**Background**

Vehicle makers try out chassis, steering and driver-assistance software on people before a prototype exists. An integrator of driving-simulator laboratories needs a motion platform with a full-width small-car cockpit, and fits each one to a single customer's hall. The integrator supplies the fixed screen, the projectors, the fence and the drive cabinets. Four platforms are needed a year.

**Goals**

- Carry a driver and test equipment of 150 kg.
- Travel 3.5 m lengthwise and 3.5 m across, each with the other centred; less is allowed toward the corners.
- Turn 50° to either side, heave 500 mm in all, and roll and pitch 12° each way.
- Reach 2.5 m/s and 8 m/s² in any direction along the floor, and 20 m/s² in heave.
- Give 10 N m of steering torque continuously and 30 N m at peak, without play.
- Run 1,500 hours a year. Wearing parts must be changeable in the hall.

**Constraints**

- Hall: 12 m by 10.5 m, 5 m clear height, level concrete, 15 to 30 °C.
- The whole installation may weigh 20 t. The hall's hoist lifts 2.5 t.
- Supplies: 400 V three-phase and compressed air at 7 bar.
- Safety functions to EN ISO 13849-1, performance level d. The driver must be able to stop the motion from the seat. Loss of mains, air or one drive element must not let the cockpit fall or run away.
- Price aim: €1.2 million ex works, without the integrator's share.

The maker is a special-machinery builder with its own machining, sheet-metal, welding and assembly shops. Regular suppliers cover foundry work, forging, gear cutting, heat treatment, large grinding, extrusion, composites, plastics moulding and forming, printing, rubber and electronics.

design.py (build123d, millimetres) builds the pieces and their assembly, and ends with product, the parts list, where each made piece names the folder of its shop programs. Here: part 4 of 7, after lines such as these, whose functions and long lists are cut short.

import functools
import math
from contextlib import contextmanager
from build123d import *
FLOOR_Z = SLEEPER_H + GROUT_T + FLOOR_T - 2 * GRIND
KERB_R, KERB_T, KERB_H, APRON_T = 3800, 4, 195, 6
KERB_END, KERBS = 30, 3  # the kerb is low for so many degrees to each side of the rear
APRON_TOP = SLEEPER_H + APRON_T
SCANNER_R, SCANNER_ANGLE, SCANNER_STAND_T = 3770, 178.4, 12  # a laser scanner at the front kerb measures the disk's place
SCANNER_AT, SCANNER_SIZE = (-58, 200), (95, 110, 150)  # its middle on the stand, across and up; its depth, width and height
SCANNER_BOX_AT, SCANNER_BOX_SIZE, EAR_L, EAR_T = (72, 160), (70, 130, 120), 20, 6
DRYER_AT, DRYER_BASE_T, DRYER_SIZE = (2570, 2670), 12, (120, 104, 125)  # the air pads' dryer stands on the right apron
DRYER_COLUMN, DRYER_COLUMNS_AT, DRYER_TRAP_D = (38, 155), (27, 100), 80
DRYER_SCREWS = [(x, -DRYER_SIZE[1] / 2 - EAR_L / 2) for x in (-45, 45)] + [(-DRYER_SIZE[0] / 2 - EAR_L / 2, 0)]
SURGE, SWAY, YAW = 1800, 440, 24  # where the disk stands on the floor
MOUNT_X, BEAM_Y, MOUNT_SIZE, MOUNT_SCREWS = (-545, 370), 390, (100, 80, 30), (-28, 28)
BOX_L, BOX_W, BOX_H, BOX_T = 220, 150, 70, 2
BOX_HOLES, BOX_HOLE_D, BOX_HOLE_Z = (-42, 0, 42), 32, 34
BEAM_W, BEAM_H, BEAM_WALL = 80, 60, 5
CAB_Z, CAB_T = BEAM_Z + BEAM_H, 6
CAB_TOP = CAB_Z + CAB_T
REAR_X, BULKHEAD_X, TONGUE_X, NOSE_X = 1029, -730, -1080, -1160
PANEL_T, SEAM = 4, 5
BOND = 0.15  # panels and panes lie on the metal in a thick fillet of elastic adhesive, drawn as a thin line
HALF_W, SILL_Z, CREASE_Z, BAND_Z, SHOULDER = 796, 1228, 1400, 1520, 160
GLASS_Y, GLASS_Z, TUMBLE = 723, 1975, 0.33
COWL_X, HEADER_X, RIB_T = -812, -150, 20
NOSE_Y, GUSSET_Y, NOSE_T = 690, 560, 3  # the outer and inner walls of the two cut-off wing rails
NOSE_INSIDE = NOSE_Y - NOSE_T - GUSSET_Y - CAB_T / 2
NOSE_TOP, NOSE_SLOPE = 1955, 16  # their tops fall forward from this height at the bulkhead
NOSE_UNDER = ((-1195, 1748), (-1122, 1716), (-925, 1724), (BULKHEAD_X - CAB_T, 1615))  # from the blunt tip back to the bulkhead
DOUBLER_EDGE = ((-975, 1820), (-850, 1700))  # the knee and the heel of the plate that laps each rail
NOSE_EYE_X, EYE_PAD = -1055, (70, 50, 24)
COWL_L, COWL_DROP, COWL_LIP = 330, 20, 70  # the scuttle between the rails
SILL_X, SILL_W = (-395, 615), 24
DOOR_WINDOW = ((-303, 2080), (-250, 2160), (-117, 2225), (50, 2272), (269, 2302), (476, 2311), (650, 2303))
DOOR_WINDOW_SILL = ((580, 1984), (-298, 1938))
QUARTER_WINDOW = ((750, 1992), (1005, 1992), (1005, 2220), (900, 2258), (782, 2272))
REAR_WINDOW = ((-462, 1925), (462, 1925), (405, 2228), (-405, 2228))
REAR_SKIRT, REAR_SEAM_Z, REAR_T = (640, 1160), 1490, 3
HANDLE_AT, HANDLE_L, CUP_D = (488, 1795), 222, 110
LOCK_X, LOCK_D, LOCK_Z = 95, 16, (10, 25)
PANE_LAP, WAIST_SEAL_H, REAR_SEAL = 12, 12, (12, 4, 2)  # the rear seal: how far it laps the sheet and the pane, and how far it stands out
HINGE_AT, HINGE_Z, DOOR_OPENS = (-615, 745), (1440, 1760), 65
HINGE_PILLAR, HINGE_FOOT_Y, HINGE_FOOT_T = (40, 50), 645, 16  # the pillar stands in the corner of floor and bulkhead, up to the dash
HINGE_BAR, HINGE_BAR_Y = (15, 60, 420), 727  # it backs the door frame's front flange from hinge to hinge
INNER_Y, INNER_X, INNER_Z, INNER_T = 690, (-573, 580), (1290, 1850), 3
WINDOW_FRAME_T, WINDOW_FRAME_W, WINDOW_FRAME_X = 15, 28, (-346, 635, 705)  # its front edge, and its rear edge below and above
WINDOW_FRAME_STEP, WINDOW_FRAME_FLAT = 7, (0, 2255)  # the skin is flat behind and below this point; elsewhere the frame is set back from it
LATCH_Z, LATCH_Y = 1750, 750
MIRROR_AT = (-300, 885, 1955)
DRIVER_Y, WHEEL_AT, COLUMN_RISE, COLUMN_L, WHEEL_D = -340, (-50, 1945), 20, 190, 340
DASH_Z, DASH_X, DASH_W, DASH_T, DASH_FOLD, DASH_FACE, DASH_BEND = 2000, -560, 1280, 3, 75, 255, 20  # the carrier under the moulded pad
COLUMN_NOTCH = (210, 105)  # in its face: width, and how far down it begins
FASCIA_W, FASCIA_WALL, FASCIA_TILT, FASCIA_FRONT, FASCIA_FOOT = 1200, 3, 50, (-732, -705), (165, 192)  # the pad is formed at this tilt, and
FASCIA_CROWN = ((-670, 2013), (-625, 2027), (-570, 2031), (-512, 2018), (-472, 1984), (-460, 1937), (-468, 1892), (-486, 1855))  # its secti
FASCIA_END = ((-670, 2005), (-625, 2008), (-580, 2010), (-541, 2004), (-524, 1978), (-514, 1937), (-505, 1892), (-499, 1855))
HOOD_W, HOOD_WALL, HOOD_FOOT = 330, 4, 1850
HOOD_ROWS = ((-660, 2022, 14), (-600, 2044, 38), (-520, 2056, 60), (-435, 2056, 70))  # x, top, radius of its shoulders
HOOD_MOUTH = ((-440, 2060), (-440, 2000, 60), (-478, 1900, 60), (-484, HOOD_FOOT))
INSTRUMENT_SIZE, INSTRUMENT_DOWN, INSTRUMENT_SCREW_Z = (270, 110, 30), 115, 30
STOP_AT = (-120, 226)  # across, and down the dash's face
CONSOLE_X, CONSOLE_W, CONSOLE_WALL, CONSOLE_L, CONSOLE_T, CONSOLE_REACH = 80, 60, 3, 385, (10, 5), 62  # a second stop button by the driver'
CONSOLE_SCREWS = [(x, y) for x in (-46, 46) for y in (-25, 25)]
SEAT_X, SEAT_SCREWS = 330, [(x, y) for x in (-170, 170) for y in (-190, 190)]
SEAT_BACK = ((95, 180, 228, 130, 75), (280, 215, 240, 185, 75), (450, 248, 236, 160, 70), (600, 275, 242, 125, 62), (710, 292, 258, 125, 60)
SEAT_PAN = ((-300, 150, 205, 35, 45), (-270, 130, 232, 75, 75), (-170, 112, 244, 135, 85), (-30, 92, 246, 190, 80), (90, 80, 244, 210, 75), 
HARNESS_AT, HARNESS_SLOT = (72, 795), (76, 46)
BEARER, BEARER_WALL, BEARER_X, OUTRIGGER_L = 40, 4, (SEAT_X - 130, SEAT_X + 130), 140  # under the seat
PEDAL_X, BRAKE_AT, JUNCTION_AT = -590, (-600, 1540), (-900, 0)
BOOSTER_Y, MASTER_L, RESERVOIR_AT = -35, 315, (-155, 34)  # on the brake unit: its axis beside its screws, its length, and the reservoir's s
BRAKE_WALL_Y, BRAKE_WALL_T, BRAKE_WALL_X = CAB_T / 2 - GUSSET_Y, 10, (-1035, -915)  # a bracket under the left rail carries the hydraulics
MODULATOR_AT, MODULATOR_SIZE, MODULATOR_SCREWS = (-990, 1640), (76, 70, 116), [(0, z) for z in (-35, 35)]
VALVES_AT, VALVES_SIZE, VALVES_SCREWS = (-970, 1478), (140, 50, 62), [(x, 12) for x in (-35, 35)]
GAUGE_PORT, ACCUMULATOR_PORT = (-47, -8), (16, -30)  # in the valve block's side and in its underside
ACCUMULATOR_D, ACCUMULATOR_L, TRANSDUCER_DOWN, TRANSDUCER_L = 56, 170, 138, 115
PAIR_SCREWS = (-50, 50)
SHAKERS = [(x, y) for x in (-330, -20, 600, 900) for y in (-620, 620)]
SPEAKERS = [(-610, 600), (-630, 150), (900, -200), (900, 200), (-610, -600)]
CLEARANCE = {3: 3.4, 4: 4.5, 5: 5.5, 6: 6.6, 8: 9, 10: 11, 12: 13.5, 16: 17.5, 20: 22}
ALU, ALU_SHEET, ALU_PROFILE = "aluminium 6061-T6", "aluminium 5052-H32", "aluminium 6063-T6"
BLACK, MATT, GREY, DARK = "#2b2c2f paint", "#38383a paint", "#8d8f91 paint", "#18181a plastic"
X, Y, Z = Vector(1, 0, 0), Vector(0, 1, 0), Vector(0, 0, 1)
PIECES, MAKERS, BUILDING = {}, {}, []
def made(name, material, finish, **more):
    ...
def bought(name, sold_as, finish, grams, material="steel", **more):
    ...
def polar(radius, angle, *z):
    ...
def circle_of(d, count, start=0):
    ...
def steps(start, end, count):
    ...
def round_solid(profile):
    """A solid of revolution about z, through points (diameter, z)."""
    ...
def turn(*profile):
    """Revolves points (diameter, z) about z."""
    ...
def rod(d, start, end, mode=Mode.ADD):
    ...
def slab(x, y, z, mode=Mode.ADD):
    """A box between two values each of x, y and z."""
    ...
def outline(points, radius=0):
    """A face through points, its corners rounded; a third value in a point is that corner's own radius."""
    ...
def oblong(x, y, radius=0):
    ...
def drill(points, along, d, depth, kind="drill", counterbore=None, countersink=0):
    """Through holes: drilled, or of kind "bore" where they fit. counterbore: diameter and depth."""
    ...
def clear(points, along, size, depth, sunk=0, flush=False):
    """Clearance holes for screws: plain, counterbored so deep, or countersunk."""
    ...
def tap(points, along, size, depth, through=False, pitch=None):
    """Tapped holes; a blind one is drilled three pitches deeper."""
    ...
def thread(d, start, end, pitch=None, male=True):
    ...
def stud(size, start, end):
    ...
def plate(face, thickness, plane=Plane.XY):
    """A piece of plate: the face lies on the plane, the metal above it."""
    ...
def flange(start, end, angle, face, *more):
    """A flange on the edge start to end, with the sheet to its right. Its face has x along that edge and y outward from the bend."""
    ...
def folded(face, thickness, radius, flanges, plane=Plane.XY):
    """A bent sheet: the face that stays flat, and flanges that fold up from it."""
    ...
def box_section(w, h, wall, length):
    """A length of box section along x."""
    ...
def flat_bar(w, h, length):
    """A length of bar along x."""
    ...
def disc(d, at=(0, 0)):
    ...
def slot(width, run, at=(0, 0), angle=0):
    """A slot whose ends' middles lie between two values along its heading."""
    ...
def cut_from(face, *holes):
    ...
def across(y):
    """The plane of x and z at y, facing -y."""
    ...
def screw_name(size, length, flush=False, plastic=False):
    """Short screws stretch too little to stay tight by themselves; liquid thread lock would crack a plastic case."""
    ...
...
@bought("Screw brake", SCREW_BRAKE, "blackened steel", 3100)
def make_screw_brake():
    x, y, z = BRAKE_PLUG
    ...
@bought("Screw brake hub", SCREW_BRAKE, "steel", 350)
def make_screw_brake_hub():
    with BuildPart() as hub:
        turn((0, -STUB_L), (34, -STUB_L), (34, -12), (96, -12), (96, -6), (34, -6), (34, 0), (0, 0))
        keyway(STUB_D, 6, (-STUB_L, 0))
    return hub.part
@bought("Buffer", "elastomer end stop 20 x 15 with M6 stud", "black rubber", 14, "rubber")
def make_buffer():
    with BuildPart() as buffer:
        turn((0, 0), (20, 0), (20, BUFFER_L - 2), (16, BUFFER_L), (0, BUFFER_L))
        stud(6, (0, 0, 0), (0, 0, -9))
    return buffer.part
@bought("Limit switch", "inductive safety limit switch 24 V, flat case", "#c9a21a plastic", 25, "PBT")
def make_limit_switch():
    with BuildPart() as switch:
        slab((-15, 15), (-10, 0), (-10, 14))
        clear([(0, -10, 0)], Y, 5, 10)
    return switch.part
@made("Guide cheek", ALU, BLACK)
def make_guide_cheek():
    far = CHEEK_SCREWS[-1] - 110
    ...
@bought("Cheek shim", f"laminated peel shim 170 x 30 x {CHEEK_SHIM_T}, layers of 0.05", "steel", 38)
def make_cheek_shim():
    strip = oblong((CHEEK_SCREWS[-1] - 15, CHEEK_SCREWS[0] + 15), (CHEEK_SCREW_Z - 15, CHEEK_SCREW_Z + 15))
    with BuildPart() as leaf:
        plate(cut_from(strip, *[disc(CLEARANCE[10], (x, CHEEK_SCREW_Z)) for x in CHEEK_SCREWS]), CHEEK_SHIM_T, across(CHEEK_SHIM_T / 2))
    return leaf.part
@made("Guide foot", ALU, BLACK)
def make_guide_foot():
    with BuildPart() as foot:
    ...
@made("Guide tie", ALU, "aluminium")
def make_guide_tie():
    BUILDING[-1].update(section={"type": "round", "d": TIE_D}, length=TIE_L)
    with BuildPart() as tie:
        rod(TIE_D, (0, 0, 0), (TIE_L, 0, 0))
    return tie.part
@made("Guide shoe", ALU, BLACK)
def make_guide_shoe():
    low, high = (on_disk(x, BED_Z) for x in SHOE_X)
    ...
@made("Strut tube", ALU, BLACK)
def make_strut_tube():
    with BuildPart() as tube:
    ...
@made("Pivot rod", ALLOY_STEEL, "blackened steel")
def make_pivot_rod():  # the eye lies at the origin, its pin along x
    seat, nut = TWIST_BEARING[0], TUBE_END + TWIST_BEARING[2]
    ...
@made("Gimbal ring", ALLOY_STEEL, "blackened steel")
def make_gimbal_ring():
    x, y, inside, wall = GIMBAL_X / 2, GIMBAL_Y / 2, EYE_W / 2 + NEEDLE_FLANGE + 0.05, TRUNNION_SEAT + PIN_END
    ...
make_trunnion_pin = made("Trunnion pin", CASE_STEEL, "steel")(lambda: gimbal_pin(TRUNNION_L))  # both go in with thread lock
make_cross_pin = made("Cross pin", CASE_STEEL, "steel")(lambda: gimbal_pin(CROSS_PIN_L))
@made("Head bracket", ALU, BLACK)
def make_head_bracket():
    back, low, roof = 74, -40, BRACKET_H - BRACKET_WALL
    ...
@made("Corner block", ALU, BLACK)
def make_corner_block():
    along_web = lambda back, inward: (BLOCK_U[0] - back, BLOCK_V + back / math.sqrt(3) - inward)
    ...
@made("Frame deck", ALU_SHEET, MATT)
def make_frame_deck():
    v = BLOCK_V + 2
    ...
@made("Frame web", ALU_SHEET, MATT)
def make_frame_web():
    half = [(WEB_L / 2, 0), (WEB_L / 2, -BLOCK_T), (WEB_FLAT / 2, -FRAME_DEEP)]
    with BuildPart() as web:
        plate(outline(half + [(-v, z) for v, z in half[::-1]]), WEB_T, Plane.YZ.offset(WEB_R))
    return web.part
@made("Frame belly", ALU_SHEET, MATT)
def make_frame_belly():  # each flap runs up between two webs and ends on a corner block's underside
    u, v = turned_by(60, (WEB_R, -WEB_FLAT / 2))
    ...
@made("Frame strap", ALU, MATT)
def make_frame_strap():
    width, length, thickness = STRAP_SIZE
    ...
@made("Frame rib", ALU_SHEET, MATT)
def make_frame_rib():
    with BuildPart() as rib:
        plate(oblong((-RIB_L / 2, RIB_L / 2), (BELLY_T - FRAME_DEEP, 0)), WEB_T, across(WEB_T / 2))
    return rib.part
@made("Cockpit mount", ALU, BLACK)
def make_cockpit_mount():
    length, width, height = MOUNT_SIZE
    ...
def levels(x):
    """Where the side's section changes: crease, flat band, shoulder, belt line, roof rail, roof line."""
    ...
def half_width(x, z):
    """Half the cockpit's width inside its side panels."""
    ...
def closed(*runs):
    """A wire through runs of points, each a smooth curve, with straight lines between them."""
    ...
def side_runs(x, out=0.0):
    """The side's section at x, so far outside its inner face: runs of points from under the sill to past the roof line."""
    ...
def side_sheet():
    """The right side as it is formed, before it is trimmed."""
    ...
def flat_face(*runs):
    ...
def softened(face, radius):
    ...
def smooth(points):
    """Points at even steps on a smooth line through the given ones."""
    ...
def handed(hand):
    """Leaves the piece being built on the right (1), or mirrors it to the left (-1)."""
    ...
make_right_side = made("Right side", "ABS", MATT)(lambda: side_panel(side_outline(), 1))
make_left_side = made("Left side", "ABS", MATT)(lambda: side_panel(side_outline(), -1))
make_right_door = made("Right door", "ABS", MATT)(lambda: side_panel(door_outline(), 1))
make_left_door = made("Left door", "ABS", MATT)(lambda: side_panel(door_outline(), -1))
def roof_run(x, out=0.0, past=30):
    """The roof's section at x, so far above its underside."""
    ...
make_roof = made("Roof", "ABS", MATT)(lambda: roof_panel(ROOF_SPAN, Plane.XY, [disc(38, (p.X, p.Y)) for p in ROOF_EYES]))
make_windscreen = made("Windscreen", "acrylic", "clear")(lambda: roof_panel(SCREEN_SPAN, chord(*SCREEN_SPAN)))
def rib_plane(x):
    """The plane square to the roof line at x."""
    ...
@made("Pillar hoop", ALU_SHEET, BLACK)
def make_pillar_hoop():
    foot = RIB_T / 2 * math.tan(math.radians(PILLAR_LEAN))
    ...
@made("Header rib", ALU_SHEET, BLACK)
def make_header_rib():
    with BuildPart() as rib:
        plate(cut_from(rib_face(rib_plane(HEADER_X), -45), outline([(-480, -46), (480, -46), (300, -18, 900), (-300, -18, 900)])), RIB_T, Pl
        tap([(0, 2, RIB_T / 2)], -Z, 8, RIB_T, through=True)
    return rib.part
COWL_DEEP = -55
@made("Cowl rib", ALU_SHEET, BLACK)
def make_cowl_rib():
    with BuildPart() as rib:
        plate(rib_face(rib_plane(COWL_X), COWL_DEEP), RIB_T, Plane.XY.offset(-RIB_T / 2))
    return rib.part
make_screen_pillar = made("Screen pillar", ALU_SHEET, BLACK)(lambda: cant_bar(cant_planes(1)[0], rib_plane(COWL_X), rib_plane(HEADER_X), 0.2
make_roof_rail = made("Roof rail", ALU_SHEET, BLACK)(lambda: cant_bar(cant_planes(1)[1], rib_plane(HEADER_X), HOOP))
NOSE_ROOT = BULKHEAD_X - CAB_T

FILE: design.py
def on_nose(x, under=0):
    """The point at x that lies so far under the top of the nose rails, square to it."""
    run, rise = polar(1, NOSE_SLOPE)
    return x, NOSE_TOP + ((x - NOSE_ROOT) * rise - under) / run


def nose_rail(hand):
    """An angle whose flange reaches in to the gusset: with the sole they make a box that is open at the front."""
    root, brow, *under = ((x, hand * z) for x, z in (on_nose(NOSE_ROOT, 2 * NOSE_T), on_nose(NOSE_X, 2 * NOSE_T), *NOSE_UNDER))
    top = oblong((0, math.dist(root, brow)), (0, NOSE_INSIDE - NOSE_T))
    with BuildPart() as rail:
        folded(outline([root, brow, *under]), NOSE_T, NOSE_T, [flange(*(brow, root)[::hand], 90, top)], Plane((0, hand * NOSE_Y, 0), x_dir=X, z_dir=-hand * Y))
    return rail.part


@made("Nose sole", ALU_SHEET, BLACK)
def make_nose_sole():  # it lies a little above the edges of rail and gusset, for a fillet weld
    chin, throat, heel = (Vector(x, 0, z + 3 * NOSE_T) for x, z in NOSE_UNDER[1:])
    half, rear = NOSE_INSIDE / 2, oblong((0, NOSE_INSIDE), (0, round((heel - throat).length) - 2 * NOSE_T))
    with BuildPart() as sole:
        bend = flange((0, half), (0, -half), round((throat - chin).get_angle(heel - throat)), rear)
        folded(oblong((-round((throat - chin).length), 0), (-half, half)), NOSE_T, NOSE_T, [bend], Plane(throat, x_dir=throat - chin, z_dir=Y.cross(throat - chin)))
    return sole.part


make_right_nose_rail = made("Right nose rail", ALU_SHEET, BLACK)(lambda: nose_rail(1))
make_left_nose_rail = made("Left nose rail", ALU_SHEET, BLACK)(lambda: nose_rail(-1))


@made("Nose doubler", ALU_SHEET, MATT)
def make_nose_doubler():
    knee, heel = DOUBLER_EDGE
    with BuildPart() as doubler:
        plate(outline([(*on_nose(NOSE_ROOT, 12), 2), on_nose(knee[0] + 10, 12), (*knee, 40), (*heel, 40), (NOSE_ROOT, NOSE_UNDER[-1][1] + 16, 2)], 10), CAB_T, across(CAB_T / 2))
    return doubler.part


@made("Eye pad", ALU, BLACK)
def make_eye_pad():  # its foot is mitred to the rail's slope, so that the lifting eye stands upright
    length, width, height = EYE_PAD
    fall = length / 2 * math.tan(math.radians(NOSE_SLOPE))
    with BuildPart() as pad:
        extrude(across(0) * outline([(-length / 2, -fall), (length / 2, fall), (length / 2, height), (-length / 2, height)]), amount=width / 2, both=True)
        tap([(0, 0, height)], -Z, 12, height + 2, through=True)
    return pad.part


@made("Cowl", ALU_SHEET, MATT)
def make_cowl():  # x runs up the nose's slope
    half = GUSSET_Y - CAB_T / 2
    lip = flange((-COWL_L, -half), (-COWL_L, half), 90, oblong((0, 2 * half), (0, COWL_LIP)))
    with BuildPart() as cowl:
        folded(oblong((-COWL_L, 0), (-half, half)), NOSE_T, NOSE_T, [lip], Plane((0, 0, NOSE_T), x_dir=X, z_dir=-Z))
    return cowl.part


@made("Nose gusset", ALU_SHEET, BLACK)
def make_nose_gusset():
    front, rear = (rib_plane(COWL_X).from_local_coords((0, COWL_DEEP, t)) for t in (-RIB_T / 2 - 8, RIB_T / 2 + 4))
    top = [(front.X, front.Z), (*on_nose(front.X - 20, -5), 10), on_nose(NOSE_X, -5)]
    with BuildPart() as gusset:
        plate(outline([(NOSE_ROOT, rear.Z), (rear.X, rear.Z), *top, *[(x, z - 6) for x, z in NOSE_UNDER]]), CAB_T, across(CAB_T / 2))
    return gusset.part


MOUNT_HOLES = [(x + dx, y) for x in MOUNT_X for dx in MOUNT_SCREWS for y in (-BEAM_Y, BEAM_Y)]
BEAM_X = -900


@made("Bulkhead brace", ALU_SHEET, BLACK)
def make_bulkhead_brace():  # it stands on a beam, and holds the bulkhead with the steering column upright
    back = BULKHEAD_X - CAB_T
    way_through = outline([(back - 15, CAB_TOP + 20), (BEAM_X + 22, CAB_TOP + 20), (BEAM_X + 22, 1410), (back - 15, 1560)], 12)
    with BuildPart() as brace:
        plate(cut_from(outline([(back, CAB_TOP), (BEAM_X, CAB_TOP), (BEAM_X, 1420, 60), (back - 35, 1900), (back, 1900)]), way_through), COLUMN_T, across(COLUMN_T / 2))
    return brace.part


@made("Cockpit beam", ALU_PROFILE, BLACK)
def make_cockpit_beam():
    holes = [x - BEAM_X for x, y in MOUNT_HOLES if y > 0]
    with BuildPart() as beam:
        box_section(BEAM_W, BEAM_H, BEAM_WALL, REAR_X - BEAM_X)
        drill([(x, 0, BEAM_H / 2) for x in holes], -Z, 24, BEAM_WALL)
        clear([(x, 0, -BEAM_H / 2) for x in holes], Z, 12, BEAM_WALL)
    return beam.part


def bearer(length):
    with BuildPart() as beam:
        box_section(BEARER, BEARER, BEARER_WALL, length)
    return beam.part


make_seat_bearer = made("Seat bearer", ALU_PROFILE, BLACK)(lambda: bearer(2 * BEAM_Y - BEAM_W))
make_seat_outrigger = made("Seat outrigger", ALU_PROFILE, BLACK)(lambda: bearer(OUTRIGGER_L))

SEAT_HOLES = [(SEAT_X + x, DRIVER_Y + y) for x, y in SEAT_SCREWS]
PEDAL_HOLES = [(PEDAL_X + d, DRIVER_Y + 60) for d in PAIR_SCREWS]
JUNCTION_HOLES = [(JUNCTION_AT[0] + d, JUNCTION_AT[1]) for d in PAIR_SCREWS]
CONSOLE_HOLES = [(CONSOLE_X + x, y) for x, y in CONSOLE_SCREWS]
BRAKE_HOLES = [(BRAKE_AT[0], BRAKE_AT[1] + d) for d in PAIR_SCREWS]


@made("Cockpit floor", ALU_SHEET, BLACK)
def make_cockpit_floor():
    half = [(REAR_X, 744, 0), (0, 744, 0), (-420, 735, 0), (BULKHEAD_X - 20, 705), (BULKHEAD_X - 60, 520), (TONGUE_X, 520)]
    holes = [disc(LOOM_WAY_D, LOOM_WAY)] + [disc(24, p) for p in MOUNT_HOLES] + [disc(CLEARANCE[8], p) for p in SEAT_HOLES + PEDAL_HOLES + CONSOLE_HOLES + JUNCTION_HOLES + SHAKERS + SPEAKERS + [CAB_EARTH]]
    with BuildPart() as floor:
        plate(cut_from(outline(half + [(x, -y, *r) for x, y, *r in half[::-1]], 20), *holes), CAB_T)
    return floor.part


@made("Sill", ALU_SHEET, BLACK)
def make_sill():  # it backs the side's strip under the door
    edge = [(x, half_width(x, CAB_TOP) - BOND) for x in steps(*SILL_X, 12)]
    with BuildPart() as sill:
        plate(flat_face(edge, [(x, y - SILL_W) for x, y in edge[::-1]]), RIB_T, Plane.XY.offset(-RIB_T / 2))
    return sill.part


HINGE_SCREWS, HINGE_FOOT_SCREWS = (-28, 28), [(y, z) for y in (-14, 14) for z in (-32, 32)]
HINGE_FOOT_X = BULKHEAD_X + HINGE_PILLAR[0]
LOOM_HOLE, LOOM_HOLE_D, LOOM_WAY, LOOM_WAY_D, CAB_EARTH = (0, 1330), 90, (-845, -475), 56, (-960, -460)


@made("Bulkhead", ALU_SHEET, BLACK)
def make_bulkhead():
    half = [(695, CAB_TOP), (695, 1880, 20), (HINGE_FOOT_Y + HINGE_PILLAR[1] / 2, DASH_Z)]
    holes = [disc(CLEARANCE[8], p) for p in BRAKE_HOLES]
    with BuildPart() as wall:
        plate(cut_from(outline(half + [(-y, *z) for y, *z in half[::-1]]), disc(LOOM_HOLE_D, LOOM_HOLE), *holes), CAB_T, Plane.YZ.offset(BULKHEAD_X - CAB_T))
    return wall.part


@made("Hinge pillar", ALU, BLACK)
def make_hinge_pillar():  # x points up, z to the rear
    depth, width = HINGE_PILLAR
    with BuildPart() as pillar:
        flat_bar(width, depth, DASH_Z - CAB_TOP)
        tap([(z + dz - CAB_TOP, y, depth / 2) for z in HINGE_Z for y, dz in HINGE_FOOT_SCREWS], -Z, 8, 22)
    return pillar.part


def rear_wall(low, high):
    right = [[(p.Y, p.Z) for p in run] for run in side_runs(REAR_X, PANEL_T + 1)[:-1]]
    right[0][0] = (half_width(REAR_X, SILL_Z) + PANEL_T + 1, SILL_Z - 2)
    arch = [(p.Y, p.Z) for p in roof_run(REAR_X, PANEL_T + 3, -25)[::-1]]
    y, z = REAR_SKIRT
    face = flat_face([(-y, SILL_Z - 2)], [(-y, z)], [(y, z)], [(y, SILL_Z - 2)], *right, arch, *[[(-y, z) for y, z in run[::-1]] for run in right[::-1]])
    with BuildPart() as closure:
        plate((cut_from(face, outline(REAR_WINDOW, 22)) & oblong((-900, 900), (low, high))).face(), REAR_T, Plane.YZ.offset(REAR_X))
    return closure.part


make_rear_closure = made("Rear closure", ALU_SHEET, "#454547 paint")(lambda: rear_wall(REAR_SEAM_Z, 2500))
make_rear_skirt = made("Rear skirt", ALU_SHEET, "#454547 paint")(lambda: rear_wall(1000, REAR_SEAM_Z))


def grown(points, by, radius):
    return Face(outline(points, radius).outer_wire().offset_2d(by))


@made("Rear window", "acrylic", "clear")
def make_rear_window():
    with BuildPart() as pane:
        plate(grown(REAR_WINDOW, 15, 22), PANEL_T, Plane.YZ.offset(REAR_X - PANEL_T))
    return pane.part


@bought("Rear window seal", "EPDM glazing trim, cut to length", "black rubber", 160, "rubber EPDM")
def make_rear_window_seal():
    lap, inside, proud = REAR_SEAL
    opening = grown(REAR_WINDOW, -inside, 22)
    with BuildPart() as seal:
        extrude(Plane.YZ.offset(REAR_X) * cut_from(grown(REAR_WINDOW, -BOND, 22), opening), amount=REAR_T + BOND, dir=X)
        extrude(Plane.YZ.offset(REAR_X + REAR_T + BOND) * cut_from(grown(REAR_WINDOW, lap, 22), opening), amount=proud, dir=X)
    return seal.part


GLASS_LEAN = math.hypot(1, TUMBLE)


@made("Quarter window", "acrylic", "clear")
def make_quarter_window():
    with BuildPart() as pane:
        plate(grown([(x, (z - GLASS_Z) * GLASS_LEAN) for x, z in QUARTER_WINDOW], 8, 14), PANEL_T, Plane.XY.offset(-PANEL_T / 2))
    return pane.part


DOOR_HINGE_SCREW_Y = 735


def door_frame(hand):
    t, (front, rear), (low, high) = INNER_T, INNER_X, INNER_Z

    def end(x, holes, down):
        run = lambda zs: [((high - z) if down else (z - low), min(half_width(x + d, z) for d in (-t, t)) - BOND - INNER_Y - 2 * t) for z in zs]
        marks = [low, *levels(x)[:3], high]
        face = flat_face([run([low])[0][:1] + (0,)], *[run(steps(a, b, 4)) for a, b in zip(marks, marks[1:])], [run([high])[0][:1] + (0,)])
        return cut_from(face, *[disc(d, ((high - z) if down else (z - low), y - INNER_Y - 2 * t)) for d, y, z in holes])

    hinge = [(CLEARANCE[8], DOOR_HINGE_SCREW_Y, z + dz) for z in HINGE_Z for dz in HINGE_SCREWS]
    latch = [(CLEARANCE[8], LATCH_Y, LATCH_Z + dz) for dz in HINGE_SCREWS]
    a, b = front + 2 * t, rear - 2 * t
    z = (lambda v: -hand * v)
    ends = [((a, low), (a, high), end(front + t / 2, hinge, hand > 0)), ((b, high), (b, low), end(rear - t / 2, latch, hand < 0))]
    flanges = [flange(*[(x, z(h)) for x, h in (p, q)[::-hand]], 90, leaf) for p, q, leaf in ends]
    for h, out, (start, stop) in ((low, -1, (b - t, a + t)), (high, 1, (a + t, b - t))):
        start, stop = (start, stop)[::-hand]
        depth = lambda x: min(half_width(x, h + out * d) for d in (t, 2 * t)) - BOND - INNER_Y - 2 * t
        leaf = flat_face([(0, 0)], [(abs(x - start), depth(x)) for x in steps(start, stop, 12)], [(abs(stop - start), 0)])
        flanges.append(flange((start, z(h)), (stop, z(h)), 90, leaf))
    windows = [oblong(x, sorted((z(low + 90), z(high - 200))), 40) for x in ((-470, -40), (40, 470))]
    with BuildPart() as frame:
        folded(cut_from(oblong((a, b), sorted((z(low), z(high)))), *windows), t, t, flanges, Plane((0, hand * INNER_Y, 0), x_dir=X, z_dir=hand * Y))
    return frame.part


make_right_door_frame = made("Right door frame", ALU_SHEET, BLACK)(lambda: door_frame(1))
make_left_door_frame = made("Left door frame", ALU_SHEET, BLACK)(lambda: door_frame(-1))


@made("Hinge bar", ALU, BLACK)
def make_hinge_bar():  # x points up, z to the rear, and y into the cockpit on the right
    thickness, width, length = HINGE_BAR
    with BuildPart() as bar:
        flat_bar(width, thickness, length)
        stations = [length / 2 + z + dz - sum(HINGE_Z) / 2 for z in HINGE_Z for dz in HINGE_SCREWS]
        clear([(x, HINGE_BAR_Y - DOOR_HINGE_SCREW_Y, thickness / 2) for x in stations], -Z, 8, thickness)
    return bar.part


def on_glass(hand, x, z):
    """A point of a door's side view, in the leaning plane of its glass."""
    return x, -hand * (z - GLASS_Z) * GLASS_LEAN


def door_window(hand):
    return softened(flat_face([on_glass(hand, p.X, p.Y) for p in smooth(DOOR_WINDOW)], *[[on_glass(hand, *p)] for p in DOOR_WINDOW_SILL]), 18)


def window_frame(hand):
    """It stands on the door frame and backs the skin round the window. z points out of the door."""
    front, rear_low, rear_high = WINDOW_FRAME_X
    flat = functools.partial(on_glass, hand)
    foot = INNER_Z[1] + 2 * INNER_T + (WINDOW_FRAME_T + BOND) * TUMBLE / GLASS_LEAN
    line = Edge.make_spline([Vector(flat(*p)) for p in DOOR_WINDOW])
    top = [line @ t + (line % t).cross(Z) * hand * WINDOW_FRAME_W for t in steps(0, 1, 16)]
    edge = flat_face([flat(front, foot)], [(front, top[0].Y)], top, [(rear_high, top[-1].Y)], [flat(rear_low, foot)])
    (x1, z1), (x0, z0) = DOOR_WINDOW_SILL
    lightening = outline([flat(x0, foot + 25), flat(x1, foot + 25), flat(x1, z1 - 25), flat(x0, z0 - 25)], 10)
    proud = outline([flat(WINDOW_FRAME_FLAT[0], foot - 50), flat(900, foot - 50), flat(900, WINDOW_FRAME_FLAT[1]), flat(*WINDOW_FRAME_FLAT)])
    with BuildPart() as frame:
        plate(cut_from(edge, door_window(hand), lightening), WINDOW_FRAME_T, Plane.XY.offset(-WINDOW_FRAME_T))
        extrude(cut_from(oblong((-1000, 1000), (-1000, 1000)), proud), amount=WINDOW_FRAME_STEP, dir=-Z, mode=Mode.SUBTRACT)
    return frame.part


make_right_window_frame = made("Right window frame", ALU, BLACK)(lambda: window_frame(1))
make_left_window_frame = made("Left window frame", ALU, BLACK)(lambda: window_frame(-1))


@made("Door window", "acrylic", "clear")
def make_door_window():
    with BuildPart() as pane:
        plate(Face(door_window(-1).outer_wire().offset_2d(PANE_LAP)), PANEL_T, Plane.XY.offset(-PANEL_T / 2))
    return pane.part


@bought("Waist seal", "EPDM window waist strip, cut to length", "black rubber", 150, "rubber EPDM")
def make_waist_seal():  # it lies along x on the window's sill, from the pane at y = 0 out over the skin
    half, foot, width = math.dist(*DOOR_WINDOW_SILL) / 2 - 25, WINDOW_FRAME_T - WINDOW_FRAME_STEP, WINDOW_FRAME_T + PANEL_T + 3
    with BuildPart() as seal:
        extrude(Plane.YZ * outline([(0, 0), (foot, 0), (foot, 1.5), (width, 1.5), (width, WAIST_SEAL_H / 2, 3), (4, WAIST_SEAL_H, 3), (0, WAIST_SEAL_H)]), amount=half, both=True)
    return seal.part


DOOR_HINGE = "car door torque hinge with stop"


@bought("Hinge post leaf", DOOR_HINGE, "blackened steel", 1800)
def make_hinge_post_leaf():
    back, y, half = HINGE_FOOT_X - HINGE_AT[0], HINGE_FOOT_Y - HINGE_AT[1], HINGE_PILLAR[1] / 2
    with BuildPart() as leaf:
        slab((back, back + HINGE_FOOT_T), (y - half, y + half), (-44, 44))
        extrude(outline([(back, y - half), (back + HINGE_FOOT_T, y - half), (12, y + half - 8, 20), (12, -14), (-12, -14), (-12, y + half + 8, 8), (back + HINGE_FOOT_T, y + half), (back, y + half)]), amount=22, both=True)
        for low in (-22, 10.05):
            extrude(Pos(0, 0, low) * outline([(-12, -14), (12, -14), (12, 24, 10), (-12, 24, 6)]), amount=11.95)
        rod(10, (0, 0, -22), (0, 0, 22))
        rod(8, polar(18, DOOR_OPENS + math.degrees(math.asin(12 / 18)), -22), polar(18, DOOR_OPENS + math.degrees(math.asin(12 / 18)), 22))
        clear([(back, y + dy, dz) for dy, dz in HINGE_FOOT_SCREWS], X, 8, HINGE_FOOT_T)
    return leaf.part


@bought("Hinge door leaf", DOOR_HINGE, "blackened steel", 350)
def make_hinge_door_leaf():
    face, y = INNER_X[0] - HINGE_AT[0], DOOR_HINGE_SCREW_Y - HINGE_AT[1]
    with BuildPart() as leaf:
        rod(22, (0, 0, -10), (0, 0, 10))
        slab((0, face), (-8, 8), (-10, 10))
        slab((face - 14, face), (y - 12, 8), (-40, 40))
        rod(10.06, (0, 0, -10), (0, 0, 10), Mode.SUBTRACT)
        tap([(face, y, z) for z in HINGE_SCREWS], -X, 8, 14, through=True)
    return leaf.part


@bought("Door latch", "guard-locking door latch 24 V, with interlock switch and inside escape lever", "zinc steel", 600)
def make_door_latch():
    with BuildPart() as latch:
        slab((0, 80), (-30, 25), (-42, 42))
        slab((55, 80), (-30, 6.5), (-12, 12), Mode.SUBTRACT)
        slab((8, 18), (-55, -30), (20, 34))
        slab((8, 70), (-63, -55), (20, 34))
        tap([(0, 0, z) for z in HINGE_SCREWS], X, 8, 16)
    return latch.part


@bought("Striker", "door striker pin with M10 stud", "zinc steel", 45)
def make_striker():
    with BuildPart() as striker:
        turn((0, 0), (20, 0), (20, 4), (12, 4), (12, 34), (0, 34))
        stud(10, (0, 0, 0), (0, 0, -16))
    return striker.part


@made("Door handle", "PA12", MATT)
def make_door_handle():  # z points out of the door
    half, r = HANDLE_L / 2, CUP_D / 2 - 0.2
    bow = flat_face([(-half, 0), (-0.6 * half, 24), (0, 34), (0.7 * half, 29), (half, 14)], [(half, 0)], [(r - 6, 0), (0.3 * half, 16), (0, 19), (-0.3 * half, 16), (6 - r, 0)])
    with BuildPart() as handle:
        turn((0, -24), (0.9 * r, -24), (1.6 * r, -16), (2 * r, -5), (2 * r, 0), (2 * r - 8, 0), (1.5 * r, -13), (0.85 * r, -21), (0, -21))
        extrude(across(0) * bow, amount=12, both=True)
        rod(LOCK_D + 0.3, (LOCK_X, 0, LOCK_Z[0]), (LOCK_X, 0, 40), Mode.SUBTRACT)
    return handle.part


@bought("Lock cap", f"car door lock cap, {LOCK_D} mm", "chrome", 12, "zinc")
def make_lock_cap():
    low, high = LOCK_Z
    with BuildPart() as cap:
        turn((0, low), (LOCK_D, low), (LOCK_D, high - 1), (LOCK_D - 2, high), (0, high))
        slab((-1, 1), (-4.5, 4.5), (high - 3, high), Mode.SUBTRACT)
    return cap.part


def mirror_arm(hand):
    x, y, z = MIRROR_AT
    with BuildPart() as arm:
        extrude(Plane.YZ.offset(x) * outline([(735, z - 62), (790, z - 75, 20), (y + 35, z - 14), (y + 35, z), (y - 70, z), (735, z - 35)]), amount=20, both=True)
        add(Pos(0, 0.2, 0) * side_sheet(), mode=Mode.SUBTRACT)
        add(max(arm.solids(), key=lambda s: s.volume), mode=Mode.REPLACE)
        rod(12, (x, y, z - 8), (x, y, z - 60), Mode.SUBTRACT)
        clear([(x, y, z)], -Z, 6, 8)
        handed(hand)
    return arm.part


make_right_mirror_arm = made("Right mirror arm", "PA12", DARK)(lambda: mirror_arm(1))
make_left_mirror_arm = made("Left mirror arm", "PA12", DARK)(lambda: mirror_arm(-1))


def display(width, height, depth):
    """A display standing on z = 0, its screen toward +x."""
    add(Solid.extrude(Plane.YZ.offset(-depth / 2) * oblong((-width / 2, width / 2), (0, height), 8), X * depth))
    slab((depth / 2 - 2, depth / 2), (10 - width / 2, width / 2 - 10), (10, height - 10), Mode.SUBTRACT)


@bought("Mirror display", "7 inch mirror display 24 V", DARK, 550, "ABS")
def make_mirror_display():
    with BuildPart() as screen:
        display(165, 112, 36)
        tap([(0, 0, 0)], Z, 6, 10)
    return screen.part


@bought("Rear view display", "rear-view mirror display 24 V on an arm with M8 stud", DARK, 600, "ABS")
def make_rear_view_display():
    with BuildPart() as screen:
        display(250, 80, 30)
        add(Pos(75, 0, -125) * screen.part, mode=Mode.REPLACE)
        rod(18, (0, 0, 0), (30, 0, 0))
        rod(14, (20, 0, 2), (72, 0, -55))
        stud(8, (0, 0, 0), (-16, 0, 0))
    return screen.part


@bought("Instrument display", "10 inch instrument display 24 V", "#2f4a66 plastic", 850, "ABS")
def make_instrument_display():
    with BuildPart() as screen:
        display(*INSTRUMENT_SIZE)
        tap([(-INSTRUMENT_SIZE[2] / 2, y, INSTRUMENT_SCREW_Z) for y in PAIR_SCREWS], X, 6, 12)
    return screen.part


@bought("Eye bolt", "lifting eye bolt DIN 580 M12", "zinc steel", 180)
def make_eye_bolt():
    with BuildPart() as eye:
        turn((0, 0), (30, 0), (30, 4), (20, 12), (0, 12))
        add(Pos(0, 0, 29) * Rot(0, 90, 0) * Solid.make_torus(21, 6))
        stud(12, (0, 0, 0), (0, 0, -20))
    return eye.part


DASH_FRONT = Pos(DASH_X, 0, DASH_Z - DASH_BEND) * Rot(0, DASH_FOLD - 90, 0) * Pos(DASH_BEND + DASH_T, 0, 0)  # x points out of the carrier's face, z up along it


def on_dash(down, out=0.0):
    """x and z of a point so far down the carrier's face."""
    p = (DASH_FRONT * Pos(out, 0, -down)).position
    return p.X, p.Z


@made("Dash", ALU_SHEET, "#202022 paint")
def make_dash():
    half, (width, start) = DASH_W / 2, COLUMN_NOTCH
    notch = Pos(half + DRIVER_Y, 0) * oblong((-width / 2, width / 2), (start, 2 * DASH_FACE), 8)
    holes = [disc(CLEARANCE[6], (half + DRIVER_Y + y, INSTRUMENT_DOWN - INSTRUMENT_SCREW_Z)) for y in PAIR_SCREWS]
    face = cut_from(outline([(0, 0, 0), (DASH_W, 0, 0), (DASH_W, DASH_FACE), (0, DASH_FACE)], 40), notch, disc(22.4, (half + STOP_AT[0], STOP_AT[1])), *holes)
    with BuildPart() as dash:
        folded(oblong((NOSE_ROOT, DASH_X), (-half, half)), DASH_T, DASH_BEND, [flange((DASH_X, half), (DASH_X, -half), DASH_FOLD, face)], Plane((0, 0, DASH_Z + DASH_T), x_dir=X, z_dir=-Z))
    return dash.part


DASH_PAD = Plane((DASH_X, 0, DASH_Z), x_dir=Y, z_dir=(polar(1, FASCIA_TILT)[1], 0, polar(1, FASCIA_TILT)[0]))


def pad_runs(y, out=0.0):
    """The pad's section at y, so far outside its inner face, in the frame that it is formed in: the strip on top, the crown, the strip on the face."""
    full = 1 - abs(y / (FASCIA_W / 2 + 40)) ** 4
    crown = [Vector(end) + (Vector(middle) - Vector(end)) * full for middle, end in zip(FASCIA_CROWN, FASCIA_END)]
    top = [Vector(x, DASH_Z + DASH_T + BOND) for x in (FASCIA_FRONT[0] - 20, FASCIA_FRONT[1])]
    foot = [Vector(on_dash(down, BOND)) for down in (FASCIA_FOOT[0], FASCIA_FOOT[1] + 20)]
    line = Edge.make_spline([top[1], *crown, foot[0]], tangents=[X, (foot[1] - foot[0]).normalized()])
    runs = [[edge @ t + Z.cross(edge % t) * out for t in steps(0, 1, count)] for edge, count in ((Edge.make_line(*top), 1), (line, 20), (Edge.make_line(*foot), 1))]
    return [[DASH_PAD.to_local_coords(Vector(p.X, y, p.Y)) for p in run] for run in runs]

@made("Dash pad", "ABS", "#26262a plastic")
def make_dash_pad():
    up = lambda x, z: DASH_PAD.to_local_coords(Vector(x, 0, z)).Y
    front, foot, half = up(FASCIA_FRONT[0], DASH_Z + DASH_T), up(*on_dash(FASCIA_FOOT[1])), HOOD_W / 2 + 1
    notch = oblong((DRIVER_Y - half, DRIVER_Y + half), (foot - 50, up(FASCIA_CROWN[0][0] - 18, FASCIA_CROWN[0][1])), 9)
    face, stations = cut_from(oblong((-FASCIA_W / 2, FASCIA_W / 2), (foot, front), 12), notch), steps(-FASCIA_W / 2 - 40, FASCIA_W / 2 + 40, 14)
    BUILDING[-1].update(trim=face, stations=stations)
    with BuildPart() as pad:
        add(Solid.make_loft([closed(*pad_runs(y), *[run[::-1] for run in pad_runs(y, FASCIA_WALL)[::-1]]) for y in stations]))
        extrude(Pos(0, 0, -300) * face, amount=600, dir=Z, mode=Mode.INTERSECT)
    return pad.part


@made("Instrument hood", "PA12", "#26262a plastic")
def make_instrument_hood():
    def cowling(wall):
        half, low = HOOD_W / 2 - wall, HOOD_FOOT - wall
        return Solid.make_loft([Plane.YZ.offset(x) * outline([(-half, low, 0), (half, low, 0), (half, top - wall), (-half, top - wall)], r - wall).outer_wire() for x, top, r in HOOD_ROWS])

    front, top, foot = HOOD_ROWS[0][0], DASH_Z + DASH_T + BOND, on_dash(DASH_FACE, BOND)
    corner = DASH_X + (DASH_BEND + DASH_T + BOND) * math.tan(math.radians(DASH_FOLD / 2))
    carrier = outline([(NOSE_ROOT, top), (corner, top, DASH_BEND + DASH_T + BOND), foot, (NOSE_ROOT, foot[1])])
    mouth = outline([*HOOD_MOUTH, (HOOD_MOUTH[-1][0], foot[1]), (0, foot[1]), (0, HOOD_MOUTH[0][1])])
    with BuildPart() as hood:
        add(cowling(0))
        add(cowling(HOOD_WALL).split(Plane.YZ.offset(front + HOOD_WALL), Keep.TOP), mode=Mode.SUBTRACT)
        for face in (carrier, mouth):
            extrude(across(0) * face, amount=HOOD_W, both=True, mode=Mode.SUBTRACT)
    return hood.part


STOP_BUTTON = "emergency stop button, 22 mm, two channels"


@bought("Stop button", STOP_BUTTON, "#d01818 plastic", 70, "PA6")
def make_stop_button():
    with BuildPart() as button:
        turn((0, -40), (22, -40), (22, 0), (30, 0), (30, 16), (40, 18), (40, 26), (28, 32), (0, 33))
        thread(22, (0, 0, 0), (0, 0, -40), 1.5)
    return button.part


bought("Stop button nut", STOP_BUTTON, DARK, 6, "PA6")(lambda: locknut(22, 1.5, 32, 8))


@made("Console foot", ALU_SHEET, BLACK)
def make_console_foot():
    with BuildPart() as foot:
        plate(oblong((-60, 60), (-40, 40), 8), CONSOLE_T[0])
        tap([(*p, CONSOLE_T[0]) for p in CONSOLE_SCREWS], -Z, 8, CONSOLE_T[0], through=True)
    return foot.part


@made("Console post", ALU_PROFILE, BLACK)
def make_console_post():
    with BuildPart() as post:
        box_section(CONSOLE_W, CONSOLE_W, CONSOLE_WALL, CONSOLE_L)
    return post.part


@made("Console top", ALU_SHEET, BLACK)
def make_console_top():
    half = CONSOLE_W / 2 + 5
    with BuildPart() as top:
        plate(cut_from(oblong((-half, CONSOLE_REACH + half), (-half, half), 12), disc(22.4, (CONSOLE_REACH, 0))), CONSOLE_T[1])
    return top.part


COLUMN = Plane((WHEEL_AT[0], DRIVER_Y, WHEEL_AT[1]), x_dir=Y, z_dir=(polar(1, COLUMN_RISE)[0], 0, polar(1, COLUMN_RISE)[1])).offset(-COLUMN_L)
COLUMN_W, COLUMN_T, STEERING_CIRCLE = 170, 10, 145
COLUMN_WINDOW = ((-680, 1660), (-490, 1750), (-500, 1950), (-680, 1950))
STEERING_MOTOR = "direct-drive steering motor 400 V, 12 N m rated, 35 N m peak, with absolute encoder and torque sensor"
bought("Steering motor", STEERING_MOTOR, BLACK, 10000)(lambda: servo_case(126, 190, STEERING_CIRCLE, 110, 28, 8, 12))
bought("Steering shaft", STEERING_MOTOR, "steel", 1300)(lambda: servo_shaft(28, COLUMN_L - 50, 8))


@made("Column plate", ALU_SHEET, BLACK)
def make_column_plate():
    with BuildPart() as mount:
        plate(cut_from(oblong((-COLUMN_W / 2, COLUMN_W / 2), (-75, 75)), disc(110.6)), COLUMN_T)
        tap([(*p, COLUMN_T) for p in circle_of(STEERING_CIRCLE, 4, 45)], -Z, 8, COLUMN_T, through=True)
    return mount.part


@made("Column cheek", ALU_SHEET, BLACK)
def make_column_cheek():  # welded to the bulkhead and under the dash
    low, high = (COLUMN.from_local_coords((0, y, COLUMN_T + 8)) for y in (-75, 60))
    edge = outline([(BULKHEAD_X, 1560), (low.X, low.Z, 5), (high.X, high.Z, 5), (DASH_X + 25, 1865, 20), (DASH_X, DASH_Z), (BULKHEAD_X, DASH_Z)])
    with BuildPart() as cheek:
        plate(cut_from(edge, outline(COLUMN_WINDOW, 25)), COLUMN_T, across(COLUMN_T / 2))
    return cheek.part


@bought("Steering wheel", "steering wheel 340 mm with keyed hub", DARK, 1900, "aluminium")
def make_steering_wheel():
    with BuildPart() as wheel:
        add(Rot(0, 0, 90) * Solid.make_torus(WHEEL_D / 2 - 16, 16))
        turn((0, -95), (56, -95), (56, -45), (110, -30), (110, -8), (80, 4), (0, 6))
        for angle in (-5, 185, 270):
            extrude(Rot(0, 0, angle) * (across(0) * outline([(20, -26), (WHEEL_D / 2 - 16, -7), (WHEEL_D / 2 - 16, 7), (20, -10)])), amount=18, both=True)
        keyway(28, 8, (-95, -50))
        clear([(0, 0, 6)], -Z, 10, 56, sunk=36)
    return wheel.part


def bucket(rows, place):
    """A loft through trough-shaped sections; place gives the point at a section, so far across and so far in from its outer face."""
    sections = []
    for station, face, half, wrap, thickness in rows:
        outer = [place(station, face, half * math.sin(a), wrap * (1 - math.cos(a)) ** 1.5) for a in steps(-math.pi / 2, math.pi / 2, 10)]
        inner = [place(station, face, (half - 0.6 * thickness) * math.sin(a), thickness + (wrap - 0.5 * thickness) * (1 - math.cos(a)) ** 1.5) for a in steps(math.pi / 2, -math.pi / 2, 8)]
        sections.append(closed(outer, inner))
    return Solid.make_loft(sections)


@bought("Seat", "racing seat on runners, with active cushions and belts", "#1c1c1e plastic", 26000, "fabric")
def make_seat():
    (across_seat, z), (width, height) = HARNESS_AT, HARNESS_SLOT
    with BuildPart() as seat:
        add(bucket(SEAT_BACK, lambda z, x, y, depth: (x - depth, y, z)))
        add(bucket(SEAT_PAN, lambda x, z, y, depth: (x, y, z + depth)))
        for y in (-across_seat, across_seat):
            extrude(Plane.YZ * slot(height, ((height - width) / 2, (width - height) / 2), (y, z)), amount=500, dir=X, mode=Mode.SUBTRACT)
        for y in sorted({y for _, y in SEAT_SCREWS}):
            extrude(across(y) * outline([(-210, 0), (195, 0), (195, 40), (125, 160), (-210, 180)]), amount=16, both=True)
        tap([(*p, 0) for p in SEAT_SCREWS], Z, 8, 16)
    return seat.part


@bought("Pedal box", "pedal box with sensors, accelerator, brake pedal and master cylinder", "aluminium", 5000, "aluminium")
def make_pedal_box():
    with BuildPart() as pedals:
        slab((-110, 110), (-170, 80), (0, 24))
        for y in (-100, 40):
            rod(20, (60, y, 12), (-20, y, 200))
            add(Pos(-8, y, 195) * Rot(0, -25, 0) * Pos(-6, -35, -45) * Solid.make_box(12, 70, 100))
        tap([(x, 0, 0) for x in PAIR_SCREWS], Z, 8, 14)
    return pedals.part


@bought("Brake unit", "brake master cylinder with air servo, 7 bar, and its 24 V proportional valve", BLACK, 2600, "aluminium")
def make_brake_unit():
    axis, (x, z) = Plane((0, BOOSTER_Y, 0), z_dir=-X), RESERVOIR_AT
    with BuildPart() as brake:
        extrude(Plane.YZ * oblong((BOOSTER_Y - 55, 16), (-62, 62), 12), amount=20, dir=-X)
        add(axis * round_solid([(0, 20), (92, 20), (104, 30), (104, 85), (80, 105), (44, 105), (44, MASTER_L - 45), (36, MASTER_L - 40), (36, MASTER_L - 6), (26, MASTER_L), (0, MASTER_L)]))
        rod(28, (x, BOOSTER_Y, 0), (x, BOOSTER_Y, z))
        tap([(x, BOOSTER_Y, z)], -Z, 12, 14)
        tap([(0, 0, z) for z in PAIR_SCREWS], -X, 8, 12)
    return brake.part


@bought("Brake reservoir", "screw-on brake fluid reservoir, 0.12 l, M12", "#b9803a plastic", 180, "PP")
def make_brake_reservoir():
    with BuildPart() as reservoir:
        turn((0, 0), (30, 0), (66, 8), (70, 14), (70, 38), (58, 50), (36, 52), (36, 55), (42, 55), (42, 66), (0, 66))
        stud(12, (0, 0, 0), (0, 0, -12))
    return reservoir.part


def on_brake_wall(middle, points):
    return [(middle[0] + x, BRAKE_WALL_Y + BRAKE_WALL_T, middle[1] + z) for x, z in points]


BRAKE_WALL_SCREWS = on_brake_wall(MODULATOR_AT, MODULATOR_SCREWS) + on_brake_wall(VALVES_AT, VALVES_SCREWS)


@made("Brake bracket", ALU_SHEET, BLACK)
def make_brake_bracket():  # it laps the gusset, and its leg reaches back to the bulkhead
    (front, rear), top, low = BRAKE_WALL_X, NOSE_UNDER[2][1] + 40, VALVES_AT[1] - VALVES_SIZE[2] / 2
    face = outline([(front, top), (front, low), (NOSE_ROOT, low, 0), (NOSE_ROOT, low + 60, 0), (rear, low + 60, 30), (rear, top)], 10)
    with BuildPart() as bracket:
        plate(face, BRAKE_WALL_T, across(BRAKE_WALL_Y + BRAKE_WALL_T))
        clear(BRAKE_WALL_SCREWS, -Y, 8, BRAKE_WALL_T)
    return bracket.part


def hydraulic_block(size, holes):
    """A block that stands out to -y from its tapped back."""
    length, depth, height = size
    extrude(across(0) * oblong((-length / 2, length / 2), (-height / 2, height / 2), 8), amount=depth, dir=-Y)
    tap([(x, 0, z) for x, z in holes], -Y, 8, 17)


@bought("Brake modulator", "anti-lock brake modulator 24 V with pump motor", "#2c3038 paint", 1900, "aluminium")
def make_brake_modulator():
    length, depth, height = MODULATOR_SIZE
    with BuildPart() as modulator:
        hydraulic_block(MODULATOR_SIZE, MODULATOR_SCREWS)
        add(Plane((0, -depth, 18), z_dir=-Y) * round_solid([(0, 0), (62, 0), (62, 18), (52, 24), (0, 24)]))
        slab((length / 2, length / 2 + 60), (10 - depth, -8), (8, height / 2 - 12))
    return modulator.part


@bought("Brake valve block", "brake valve block 24 V with two solenoid valves", "aluminium", 1200, "aluminium")
def make_brake_valve_block():
    _, depth, height = VALVES_SIZE
    with BuildPart() as block:
        hydraulic_block(VALVES_SIZE, VALVES_SCREWS)
        for x in (5, 45):
            rod(30, (x, -depth, -4), (x, -depth - 24, -4))
        tap([(GAUGE_PORT[0], -depth, GAUGE_PORT[1])], Y, 12, 14)
        tap([(*ACCUMULATOR_PORT, -height / 2)], Z, 16, 18)
    return block.part


@bought("Brake gauge", "brake pressure gauge 50 mm, 160 bar, back entry M12", "chrome", 150)
def make_brake_gauge():
    with BuildPart() as gauge:
        turn((0, 0), (22, 0), (22, 14), (34, 16), (34, 34), (52, 36), (52, 58), (46, 58), (46, 56), (0, 56))
        stud(12, (0, 0, 0), (0, 0, -12))
    return gauge.part


@bought("Brake accumulator", "piston accumulator for pedal feel, 0.1 l, 160 bar, M16", "zinc steel", 1100)
def make_brake_accumulator():  # it hangs from its port
    d, length = ACCUMULATOR_D, ACCUMULATOR_L
    with BuildPart() as accumulator:
        turn((0, -length), (d - 10, -length), (d, 5 - length), (d, 52 - length), (d - 6, 55 - length), (d - 6, -48), (d, -45), (d, -26), (26, -18), (26, 0), (0, 0))
        stud(16, (0, 0, 0), (0, 0, 16))
        rod(24, (0, 0, -TRANSDUCER_DOWN), (-d / 2 - 4, 0, -TRANSDUCER_DOWN))
        tap([(-d / 2 - 4, 0, -TRANSDUCER_DOWN)], X, 12, 14)
    return accumulator.part


@bought("Brake transducer", "pressure transducer 24 V, 160 bar, M12, with plug", "steel", 140)
def make_brake_transducer():
    with BuildPart() as transducer:
        turn((0, 0), (26, 0), (26, 10), (22, 10), (22, 65), (16, 68), (16, TRANSDUCER_L - 15), (9, TRANSDUCER_L), (0, TRANSDUCER_L))
        stud(12, (0, 0, 0), (0, 0, -12))
    return transducer.part


def grommet(name, d, sheet, wall, grams):
    @bought(name, f"open grommet for a {d} mm hole in {sheet} mm sheet", "black rubber", grams, "rubber EPDM")
    def make():
        with BuildPart() as ring:
            turn((d - 2 * wall, -4), (d, -4), (d + wall / 2, -1), (d + wall / 2, 0), (d, 0), (d, sheet), (d + wall + 4, sheet), (d + wall + 4, sheet + 3), (d - 2 * wall, sheet + 3))
        return ring.part


grommet("Grommet", LOOM_HOLE_D, CAB_T, 6, 25)
grommet("Floor grommet", LOOM_WAY_D, CAB_T, 6, 16)
grommet("Box grommet", BOX_HOLE_D, BOX_T, 3, 4)

LUG_T, LUG_L, WASHER_T = 3, 50, 0.8
LUG_MOUTH = (LUG_L, 0, WASHER_T + 7)


@bought("Earth lug", "crimp cable lug 35 mm2 for M8, tinned", "zinc steel", 22, "copper")
def make_earth_lug():
    with BuildPart() as lug:
        extrude(oblong((-10, 24), (-9, 9), 4), amount=LUG_T)
        rod(14, (20, 0, 7), (LUG_L, 0, 7))
        drill([(0, 0, LUG_T)], -Z, 8.4, LUG_T)
    return lug.part


@bought("Toothed washer", "serrated lock washer DIN 6798 A 8.4", "zinc steel", 1)
def make_toothed_washer():  # its teeth are left off
    return washer(8.4, 15, WASHER_T)


@bought("Cockpit junction box", "junction box with fieldbus I/O, audio and shaker amplifiers, 24 V and 48 V, and walled-off terminals for 400 V", BLACK, 6000, "aluminium")
def make_cockpit_junction_box():
    with BuildPart() as box:
        extrude(oblong((-110, 110), (-200, 200), 10), amount=220)
        tap([(x, 0, 0) for x in PAIR_SCREWS], Z, 8, 14)
    return box.part


@bought("Shaker", "electrodynamic shaker 50 W, 20 to 200 Hz", BLACK, 1400, "aluminium")
def make_shaker():
    with BuildPart() as shaker:
        turn((0, 0), (120, 0), (120, 10), (104, 12), (104, 52), (90, 60), (0, 60))
        tap([(0, 0, 0)], Z, 8, 14)
    return shaker.part


@bought("Loudspeaker", "boxed loudspeaker 30 W", DARK, 900, "ABS")
def make_loudspeaker():
    with BuildPart() as speaker:
        turn((0, 0), (110, 0), (120, 100), (104, 100), (40, 78), (0, 84))
        tap([(0, 0, 0)], Z, 8, 14)
    return speaker.part


# ---------------------------------------------------------------- layout
PLACES, BODIES, JOINS, JOINTS, LOOPS, COUPLES, DRIVES, STOPS, CABLES, MOUNTED = {}, {"floor": []}, [], [], [], [], [], [], [], []
ORDER = [[]]
DISK = Pos(0, 0, FLOOR_Z)
HALL = Rot(0, 0, -YAW) * Pos(-SURGE, -SWAY, 0)


def at(frame, point):
    return (frame * Pos(point)).position


def way(frame, direction):
    return at(frame, direction) - frame.position


def facing(point, z, x=None):
    return Plane(point, x_dir=x, z_dir=z).location


def copy_of(body, name, place):
    PLACES.setdefault(name, []).append(place)
    label = f"{name}-{len(PLACES[name])}"
    BODIES.setdefault(body, []).append(label)
    return label


def fit(labels, direction=Z, travel=300, **how):
    """One step of the order of assembly."""
    ORDER[-1].append({"put": list(labels), **(how or {"from": list(direction), "travel": travel})})
    return labels


def put(body, name, place, direction=Z, travel=300, **how):
    return fit([copy_of(body, name, place)], direction, travel, **how)[0]


def put_each(body, name, places, direction=Z, travel=300):
    return fit([copy_of(body, name, place) for place in places], direction, travel)


def screws(body, frame, points, up, size, length, flush=False, then=(), plastic=False):
    """then: further moves of their way out, for screws that are shut in."""
    labels, out = [copy_of(body, screw_name(size, length, flush, plastic), frame * facing(p, up)) for p in points], way(frame, up)
    fit(labels, out, length + 15, **({"path": [list(out * (length + 15)), *map(list, then)]} if then else {}))


def put_aimed(body, name, frame, thickness, points, size, length):
    """A sensor is turned on its slotted foot until its beam is true, and two screws then clamp it."""
    put(body, name, frame, way(frame, Z), 60)
    put_each(body, f"Washer M{size}", [frame * Pos(*p, thickness) for p in points], way(frame, Z), 20)
    screws(body, frame, [(*p, thickness + PLAIN_WASHER_T) for p in points], Z, size, length)


def put_earth(body, frame):
    """The washer bites into metal that is masked from the paint."""
    put(body, "Toothed washer", frame, way(frame, Z), 30)
    put(body, "Earth lug", frame * Pos(0, 0, WASHER_T), way(frame, Z), 30)
    screws(body, frame, [(0, 0, LUG_T + WASHER_T)], Z, 8, 20)


def put_bearing(name, outer, inner, place, direction, travel):
    return fit([copy_of(outer, f"{name} outer ring", place), copy_of(inner, f"{name} inner ring", place)], direction, travel)


@contextmanager
def group(name, direction=Z, travel=300, **how):
    """What is built aside, and then goes in as one."""
    ORDER.append([])
    yield
    inner = ORDER.pop()
    ORDER[-1] += [{"group": name, "steps": inner}, {"put": ["@" + name], **(how or {"from": list(direction), "travel": travel})}]


def join(how, first, *others):
    JOINS.extend([first, other, how] for other in others)


def joint(name, kind, on, moves, point, axis, **more):
    JOINTS.append({"name": name, "type": kind, "on": on, "moves": moves, "at": list(point), "axis": list(axis), **more})


def cable(d, finish, *points):
    """points: body, frame, point in that frame, and perhaps a direction."""
    CABLES.append({"d": d, "finish": finish, "through": [[body, list(at(frame, p)), *[list(way(frame, Vector(v).normalized())) for v in heading]] for body, frame, p, *heading in points]})


SCANNER = HALL * Rot(0, 0, SCANNER_ANGLE) * Pos(SCANNER_R, 0, APRON_TOP)
AIR_DRYER = HALL * Pos(*DRYER_AT, APRON_TOP + DRYER_BASE_T)


def round_the_apron(d, radius, start, end):
    """A cable's way along the kerb from one angle to another, then over the low rear kerb and down to a floor duct."""
    way_round, z, out = math.copysign(1, end - start), APRON_TOP + d / 2, HALL * Rot(0, 0, end)
    along = [(polar(radius, a, z), polar(way_round, a + 90, 0)) for a in steps(start, end - 2 * way_round, math.ceil(abs(end - start) / 20))]
    return run("floor", HALL, *along) + run("floor", out, ((KERB_R, 0, z + 2), X), ((KERB_R + 4 * d, 0, z - 4 * d), -Z), ((KERB_R + 4 * d, 0, d), -Z))


def lay_kerb_units():
    scanner, box = (SCANNER * Pos(0, *p) for p in (SCANNER_AT, SCANNER_BOX_AT))
    put("floor", "Position scanner", scanner, Z, 400)
    put("floor", "Scanner box", box, Z, 400)
    screws("floor", SCANNER, [(-EAR_T, *p) for p in SCANNER_SCREWS], -X, 6, 16, then=[way(SCANNER, -120 * X), 400 * Z])
    side = -SCANNER_SIZE[1] / 2
    link = run("floor", scanner, ((-50, side, 55), -Y), ((-50, side - 38, 0), -Z), ((-50, side - 25, -120), (0, 1, -2)), ((-50, 60, -160), Y))
    cable(10, BLUE, *link, ("floor", box, (-45, -30, -SCANNER_BOX_SIZE[2] / 2), Z))
    cable(8, RUBBER, ("floor", box, (-40, 35, -SCANNER_BOX_SIZE[2] / 2), -Z), *round_the_apron(8, KERB_R - 8, SCANNER_ANGLE + 5, 364 - KERB_END))
    z = DRYER_COLUMNS_AT[1]
    head = AIR_DRYER * Pos(-DRYER_SIZE[0] / 2 - DRYER_COLUMN[1], 0, z)
    put("floor", "Air dryer", AIR_DRYER)
    screws("floor", AIR_DRYER, [(*p, EAR_T) for p in DRYER_SCREWS], Z, 6, 16, then=[300 * Z])
    inlet = run("floor", head, ((-DRYER_TRAP_D / 2 - 4, -DRYER_SIZE[1] / 2 - 14, 0), -Y), ((40, -130, -25), (1, 0, -0.7)), ((200, -150, -z - 5), (1, -0.3, 0)))
    cable(14, RUBBER, *inlet, *round_the_apron(14, KERB_R - 180, 42, KERB_END - 3))
    outlet = run("floor", AIR_DRYER, ((0, -DRYER_SIZE[1] / 2, 45), -Y), ((20, -150, 20), (1, -1, -0.3)))
    cable(14, RUBBER, *outlet, *round_the_apron(14, KERB_R - 150, 42, KERB_END - 2))
